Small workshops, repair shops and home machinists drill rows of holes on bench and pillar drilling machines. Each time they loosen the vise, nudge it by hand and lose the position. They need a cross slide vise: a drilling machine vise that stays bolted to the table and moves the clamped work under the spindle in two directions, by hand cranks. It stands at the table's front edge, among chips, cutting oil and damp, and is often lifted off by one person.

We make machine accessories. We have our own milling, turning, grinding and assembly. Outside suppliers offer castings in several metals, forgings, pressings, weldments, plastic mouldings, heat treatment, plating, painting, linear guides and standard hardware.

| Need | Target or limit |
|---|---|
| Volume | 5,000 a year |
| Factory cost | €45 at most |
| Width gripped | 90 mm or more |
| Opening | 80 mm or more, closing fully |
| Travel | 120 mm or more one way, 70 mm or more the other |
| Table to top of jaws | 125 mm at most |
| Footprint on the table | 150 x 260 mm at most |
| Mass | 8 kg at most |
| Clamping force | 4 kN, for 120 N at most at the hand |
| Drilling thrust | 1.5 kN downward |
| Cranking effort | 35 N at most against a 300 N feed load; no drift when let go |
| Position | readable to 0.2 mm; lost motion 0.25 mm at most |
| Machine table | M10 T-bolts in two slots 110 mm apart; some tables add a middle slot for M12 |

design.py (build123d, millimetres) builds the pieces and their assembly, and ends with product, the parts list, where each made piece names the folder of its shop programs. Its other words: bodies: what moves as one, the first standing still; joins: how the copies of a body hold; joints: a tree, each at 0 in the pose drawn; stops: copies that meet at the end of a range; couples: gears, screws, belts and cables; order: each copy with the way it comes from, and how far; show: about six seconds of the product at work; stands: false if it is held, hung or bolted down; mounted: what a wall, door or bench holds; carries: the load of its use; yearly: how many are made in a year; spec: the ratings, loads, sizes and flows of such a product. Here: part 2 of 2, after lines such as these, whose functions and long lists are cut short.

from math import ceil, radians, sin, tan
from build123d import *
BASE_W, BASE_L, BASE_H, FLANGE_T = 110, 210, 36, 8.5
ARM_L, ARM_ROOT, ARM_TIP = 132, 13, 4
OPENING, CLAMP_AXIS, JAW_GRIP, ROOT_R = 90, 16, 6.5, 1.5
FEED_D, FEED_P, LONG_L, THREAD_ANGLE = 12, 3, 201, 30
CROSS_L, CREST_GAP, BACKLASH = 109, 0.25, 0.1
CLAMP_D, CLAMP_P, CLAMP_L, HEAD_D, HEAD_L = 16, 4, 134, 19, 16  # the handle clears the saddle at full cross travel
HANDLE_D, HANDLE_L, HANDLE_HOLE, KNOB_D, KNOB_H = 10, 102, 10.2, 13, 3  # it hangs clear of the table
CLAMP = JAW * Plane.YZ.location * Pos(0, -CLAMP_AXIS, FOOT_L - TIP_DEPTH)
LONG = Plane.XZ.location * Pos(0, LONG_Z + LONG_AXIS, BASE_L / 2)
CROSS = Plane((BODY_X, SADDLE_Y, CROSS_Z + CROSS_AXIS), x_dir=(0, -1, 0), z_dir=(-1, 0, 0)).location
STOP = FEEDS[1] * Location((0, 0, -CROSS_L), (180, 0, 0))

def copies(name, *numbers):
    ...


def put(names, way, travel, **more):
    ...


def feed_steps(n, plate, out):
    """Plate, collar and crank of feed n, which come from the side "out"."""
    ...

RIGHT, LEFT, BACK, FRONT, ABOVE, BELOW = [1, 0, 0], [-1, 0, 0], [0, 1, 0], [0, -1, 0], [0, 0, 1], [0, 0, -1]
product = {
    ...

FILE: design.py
    "order": [
        {"put": ["Vise body-1"]}, put(["Jaw plate-1"], RIGHT, 20), put(copies("Cap screw", 1, 2), LEFT, 25),
        {"group": "jaw", "steps": [{"put": ["Moving jaw-1"]}, put(["Jaw plate-2"], LEFT, 20), put(copies("Jaw screw", 1, 2), RIGHT, 60)]},
        put(["@jaw"], BELOW, 50), put(["Keeper-1"], ABOVE, 35), put(copies("Keeper bolt", 1, 2), ABOVE, 40),
        {"group": "clamp screw", "steps": [{"put": ["Clamp screw-1"]}, put(["Handle-1"], BACK, 35)]},
        put(["@clamp screw"], RIGHT, CLAMP_L, lead=CLAMP_P, at=CLAMP.position), put(["Retaining screw-1"], BELOW, 15),
        {"group": "saddle", "steps": [{"put": ["Saddle-1"]}, put(["Cross nut-1"], BELOW, 40)]},
        put(["@saddle"], LEFT, ARM_L + 10), put(["Cross gib-1"], LEFT, ARM_L + 10),
        put(copies("Gib screw", 4, 5, 6), FRONT, 20), put(copies("Gib nut", 4, 5, 6), FRONT, 20),
        put(["Cross screw-1"], LEFT, CROSS_L + 10, lead=FEED_P, at=CROSS.position),
        put(["Stop collar-1"], RIGHT, 30), put(["Stop pin-1"], STOP.x_axis.direction, 30),
        *feed_steps(2, "Cross plate-1", LEFT),
        put(["Base-1"], BACK, BASE_L), put(["Long gib-1"], FRONT, BASE_L),
        put(copies("Gib screw", 1, 2, 3), LEFT, 20), put(copies("Gib nut", 1, 2, 3), LEFT, 20),
        put(["Long nut-1"], ABOVE, 50), put(["Long screw-1"], FRONT, LONG_L + 10, lead=FEED_P, at=LONG.position),
        *feed_steps(1, "Long plate-1", FRONT),
    ],
    "show": [{"move": {"handle": (HANDLE_L - HEAD_D) / 2}, "seconds": 0.3}, {"move": {"clamp": 6 * 360}, "seconds": 2, "steady": True},
             {"move": {"long crank": -15 * 360, "cross crank": -15 * 360}, "seconds": 4.5, "steady": True}],
    # Drilling thrust toward the base, on work that lies on the bed or hangs in the jaws
    "carries": [{"on": on, "newtons": 1500, "way": ABOVE} for on in (["Vise body-1"], copies("Jaw plate", 1, 2))],
    "spec": {
        "grams": 7200,
        "work": [{"drive": "long crank", "by": "hand", "out": "long slide", "travel": 80, "newtons": 300},
                 {"drive": "cross crank", "by": "hand", "out": "cross slide", "travel": 80, "newtons": 300},
                 {"drive": "clamp", "by": "hand", "out": "jaw", "travel": OPENING, "newtons": 4000}],
        "loads": [{"joint": "jaw", "newtons": 4000}],
    },
    "stands": False,
    "mounted": ["Base-1"],  # in use it is bolted down jaws up, with the long crank beyond the table's edge
}
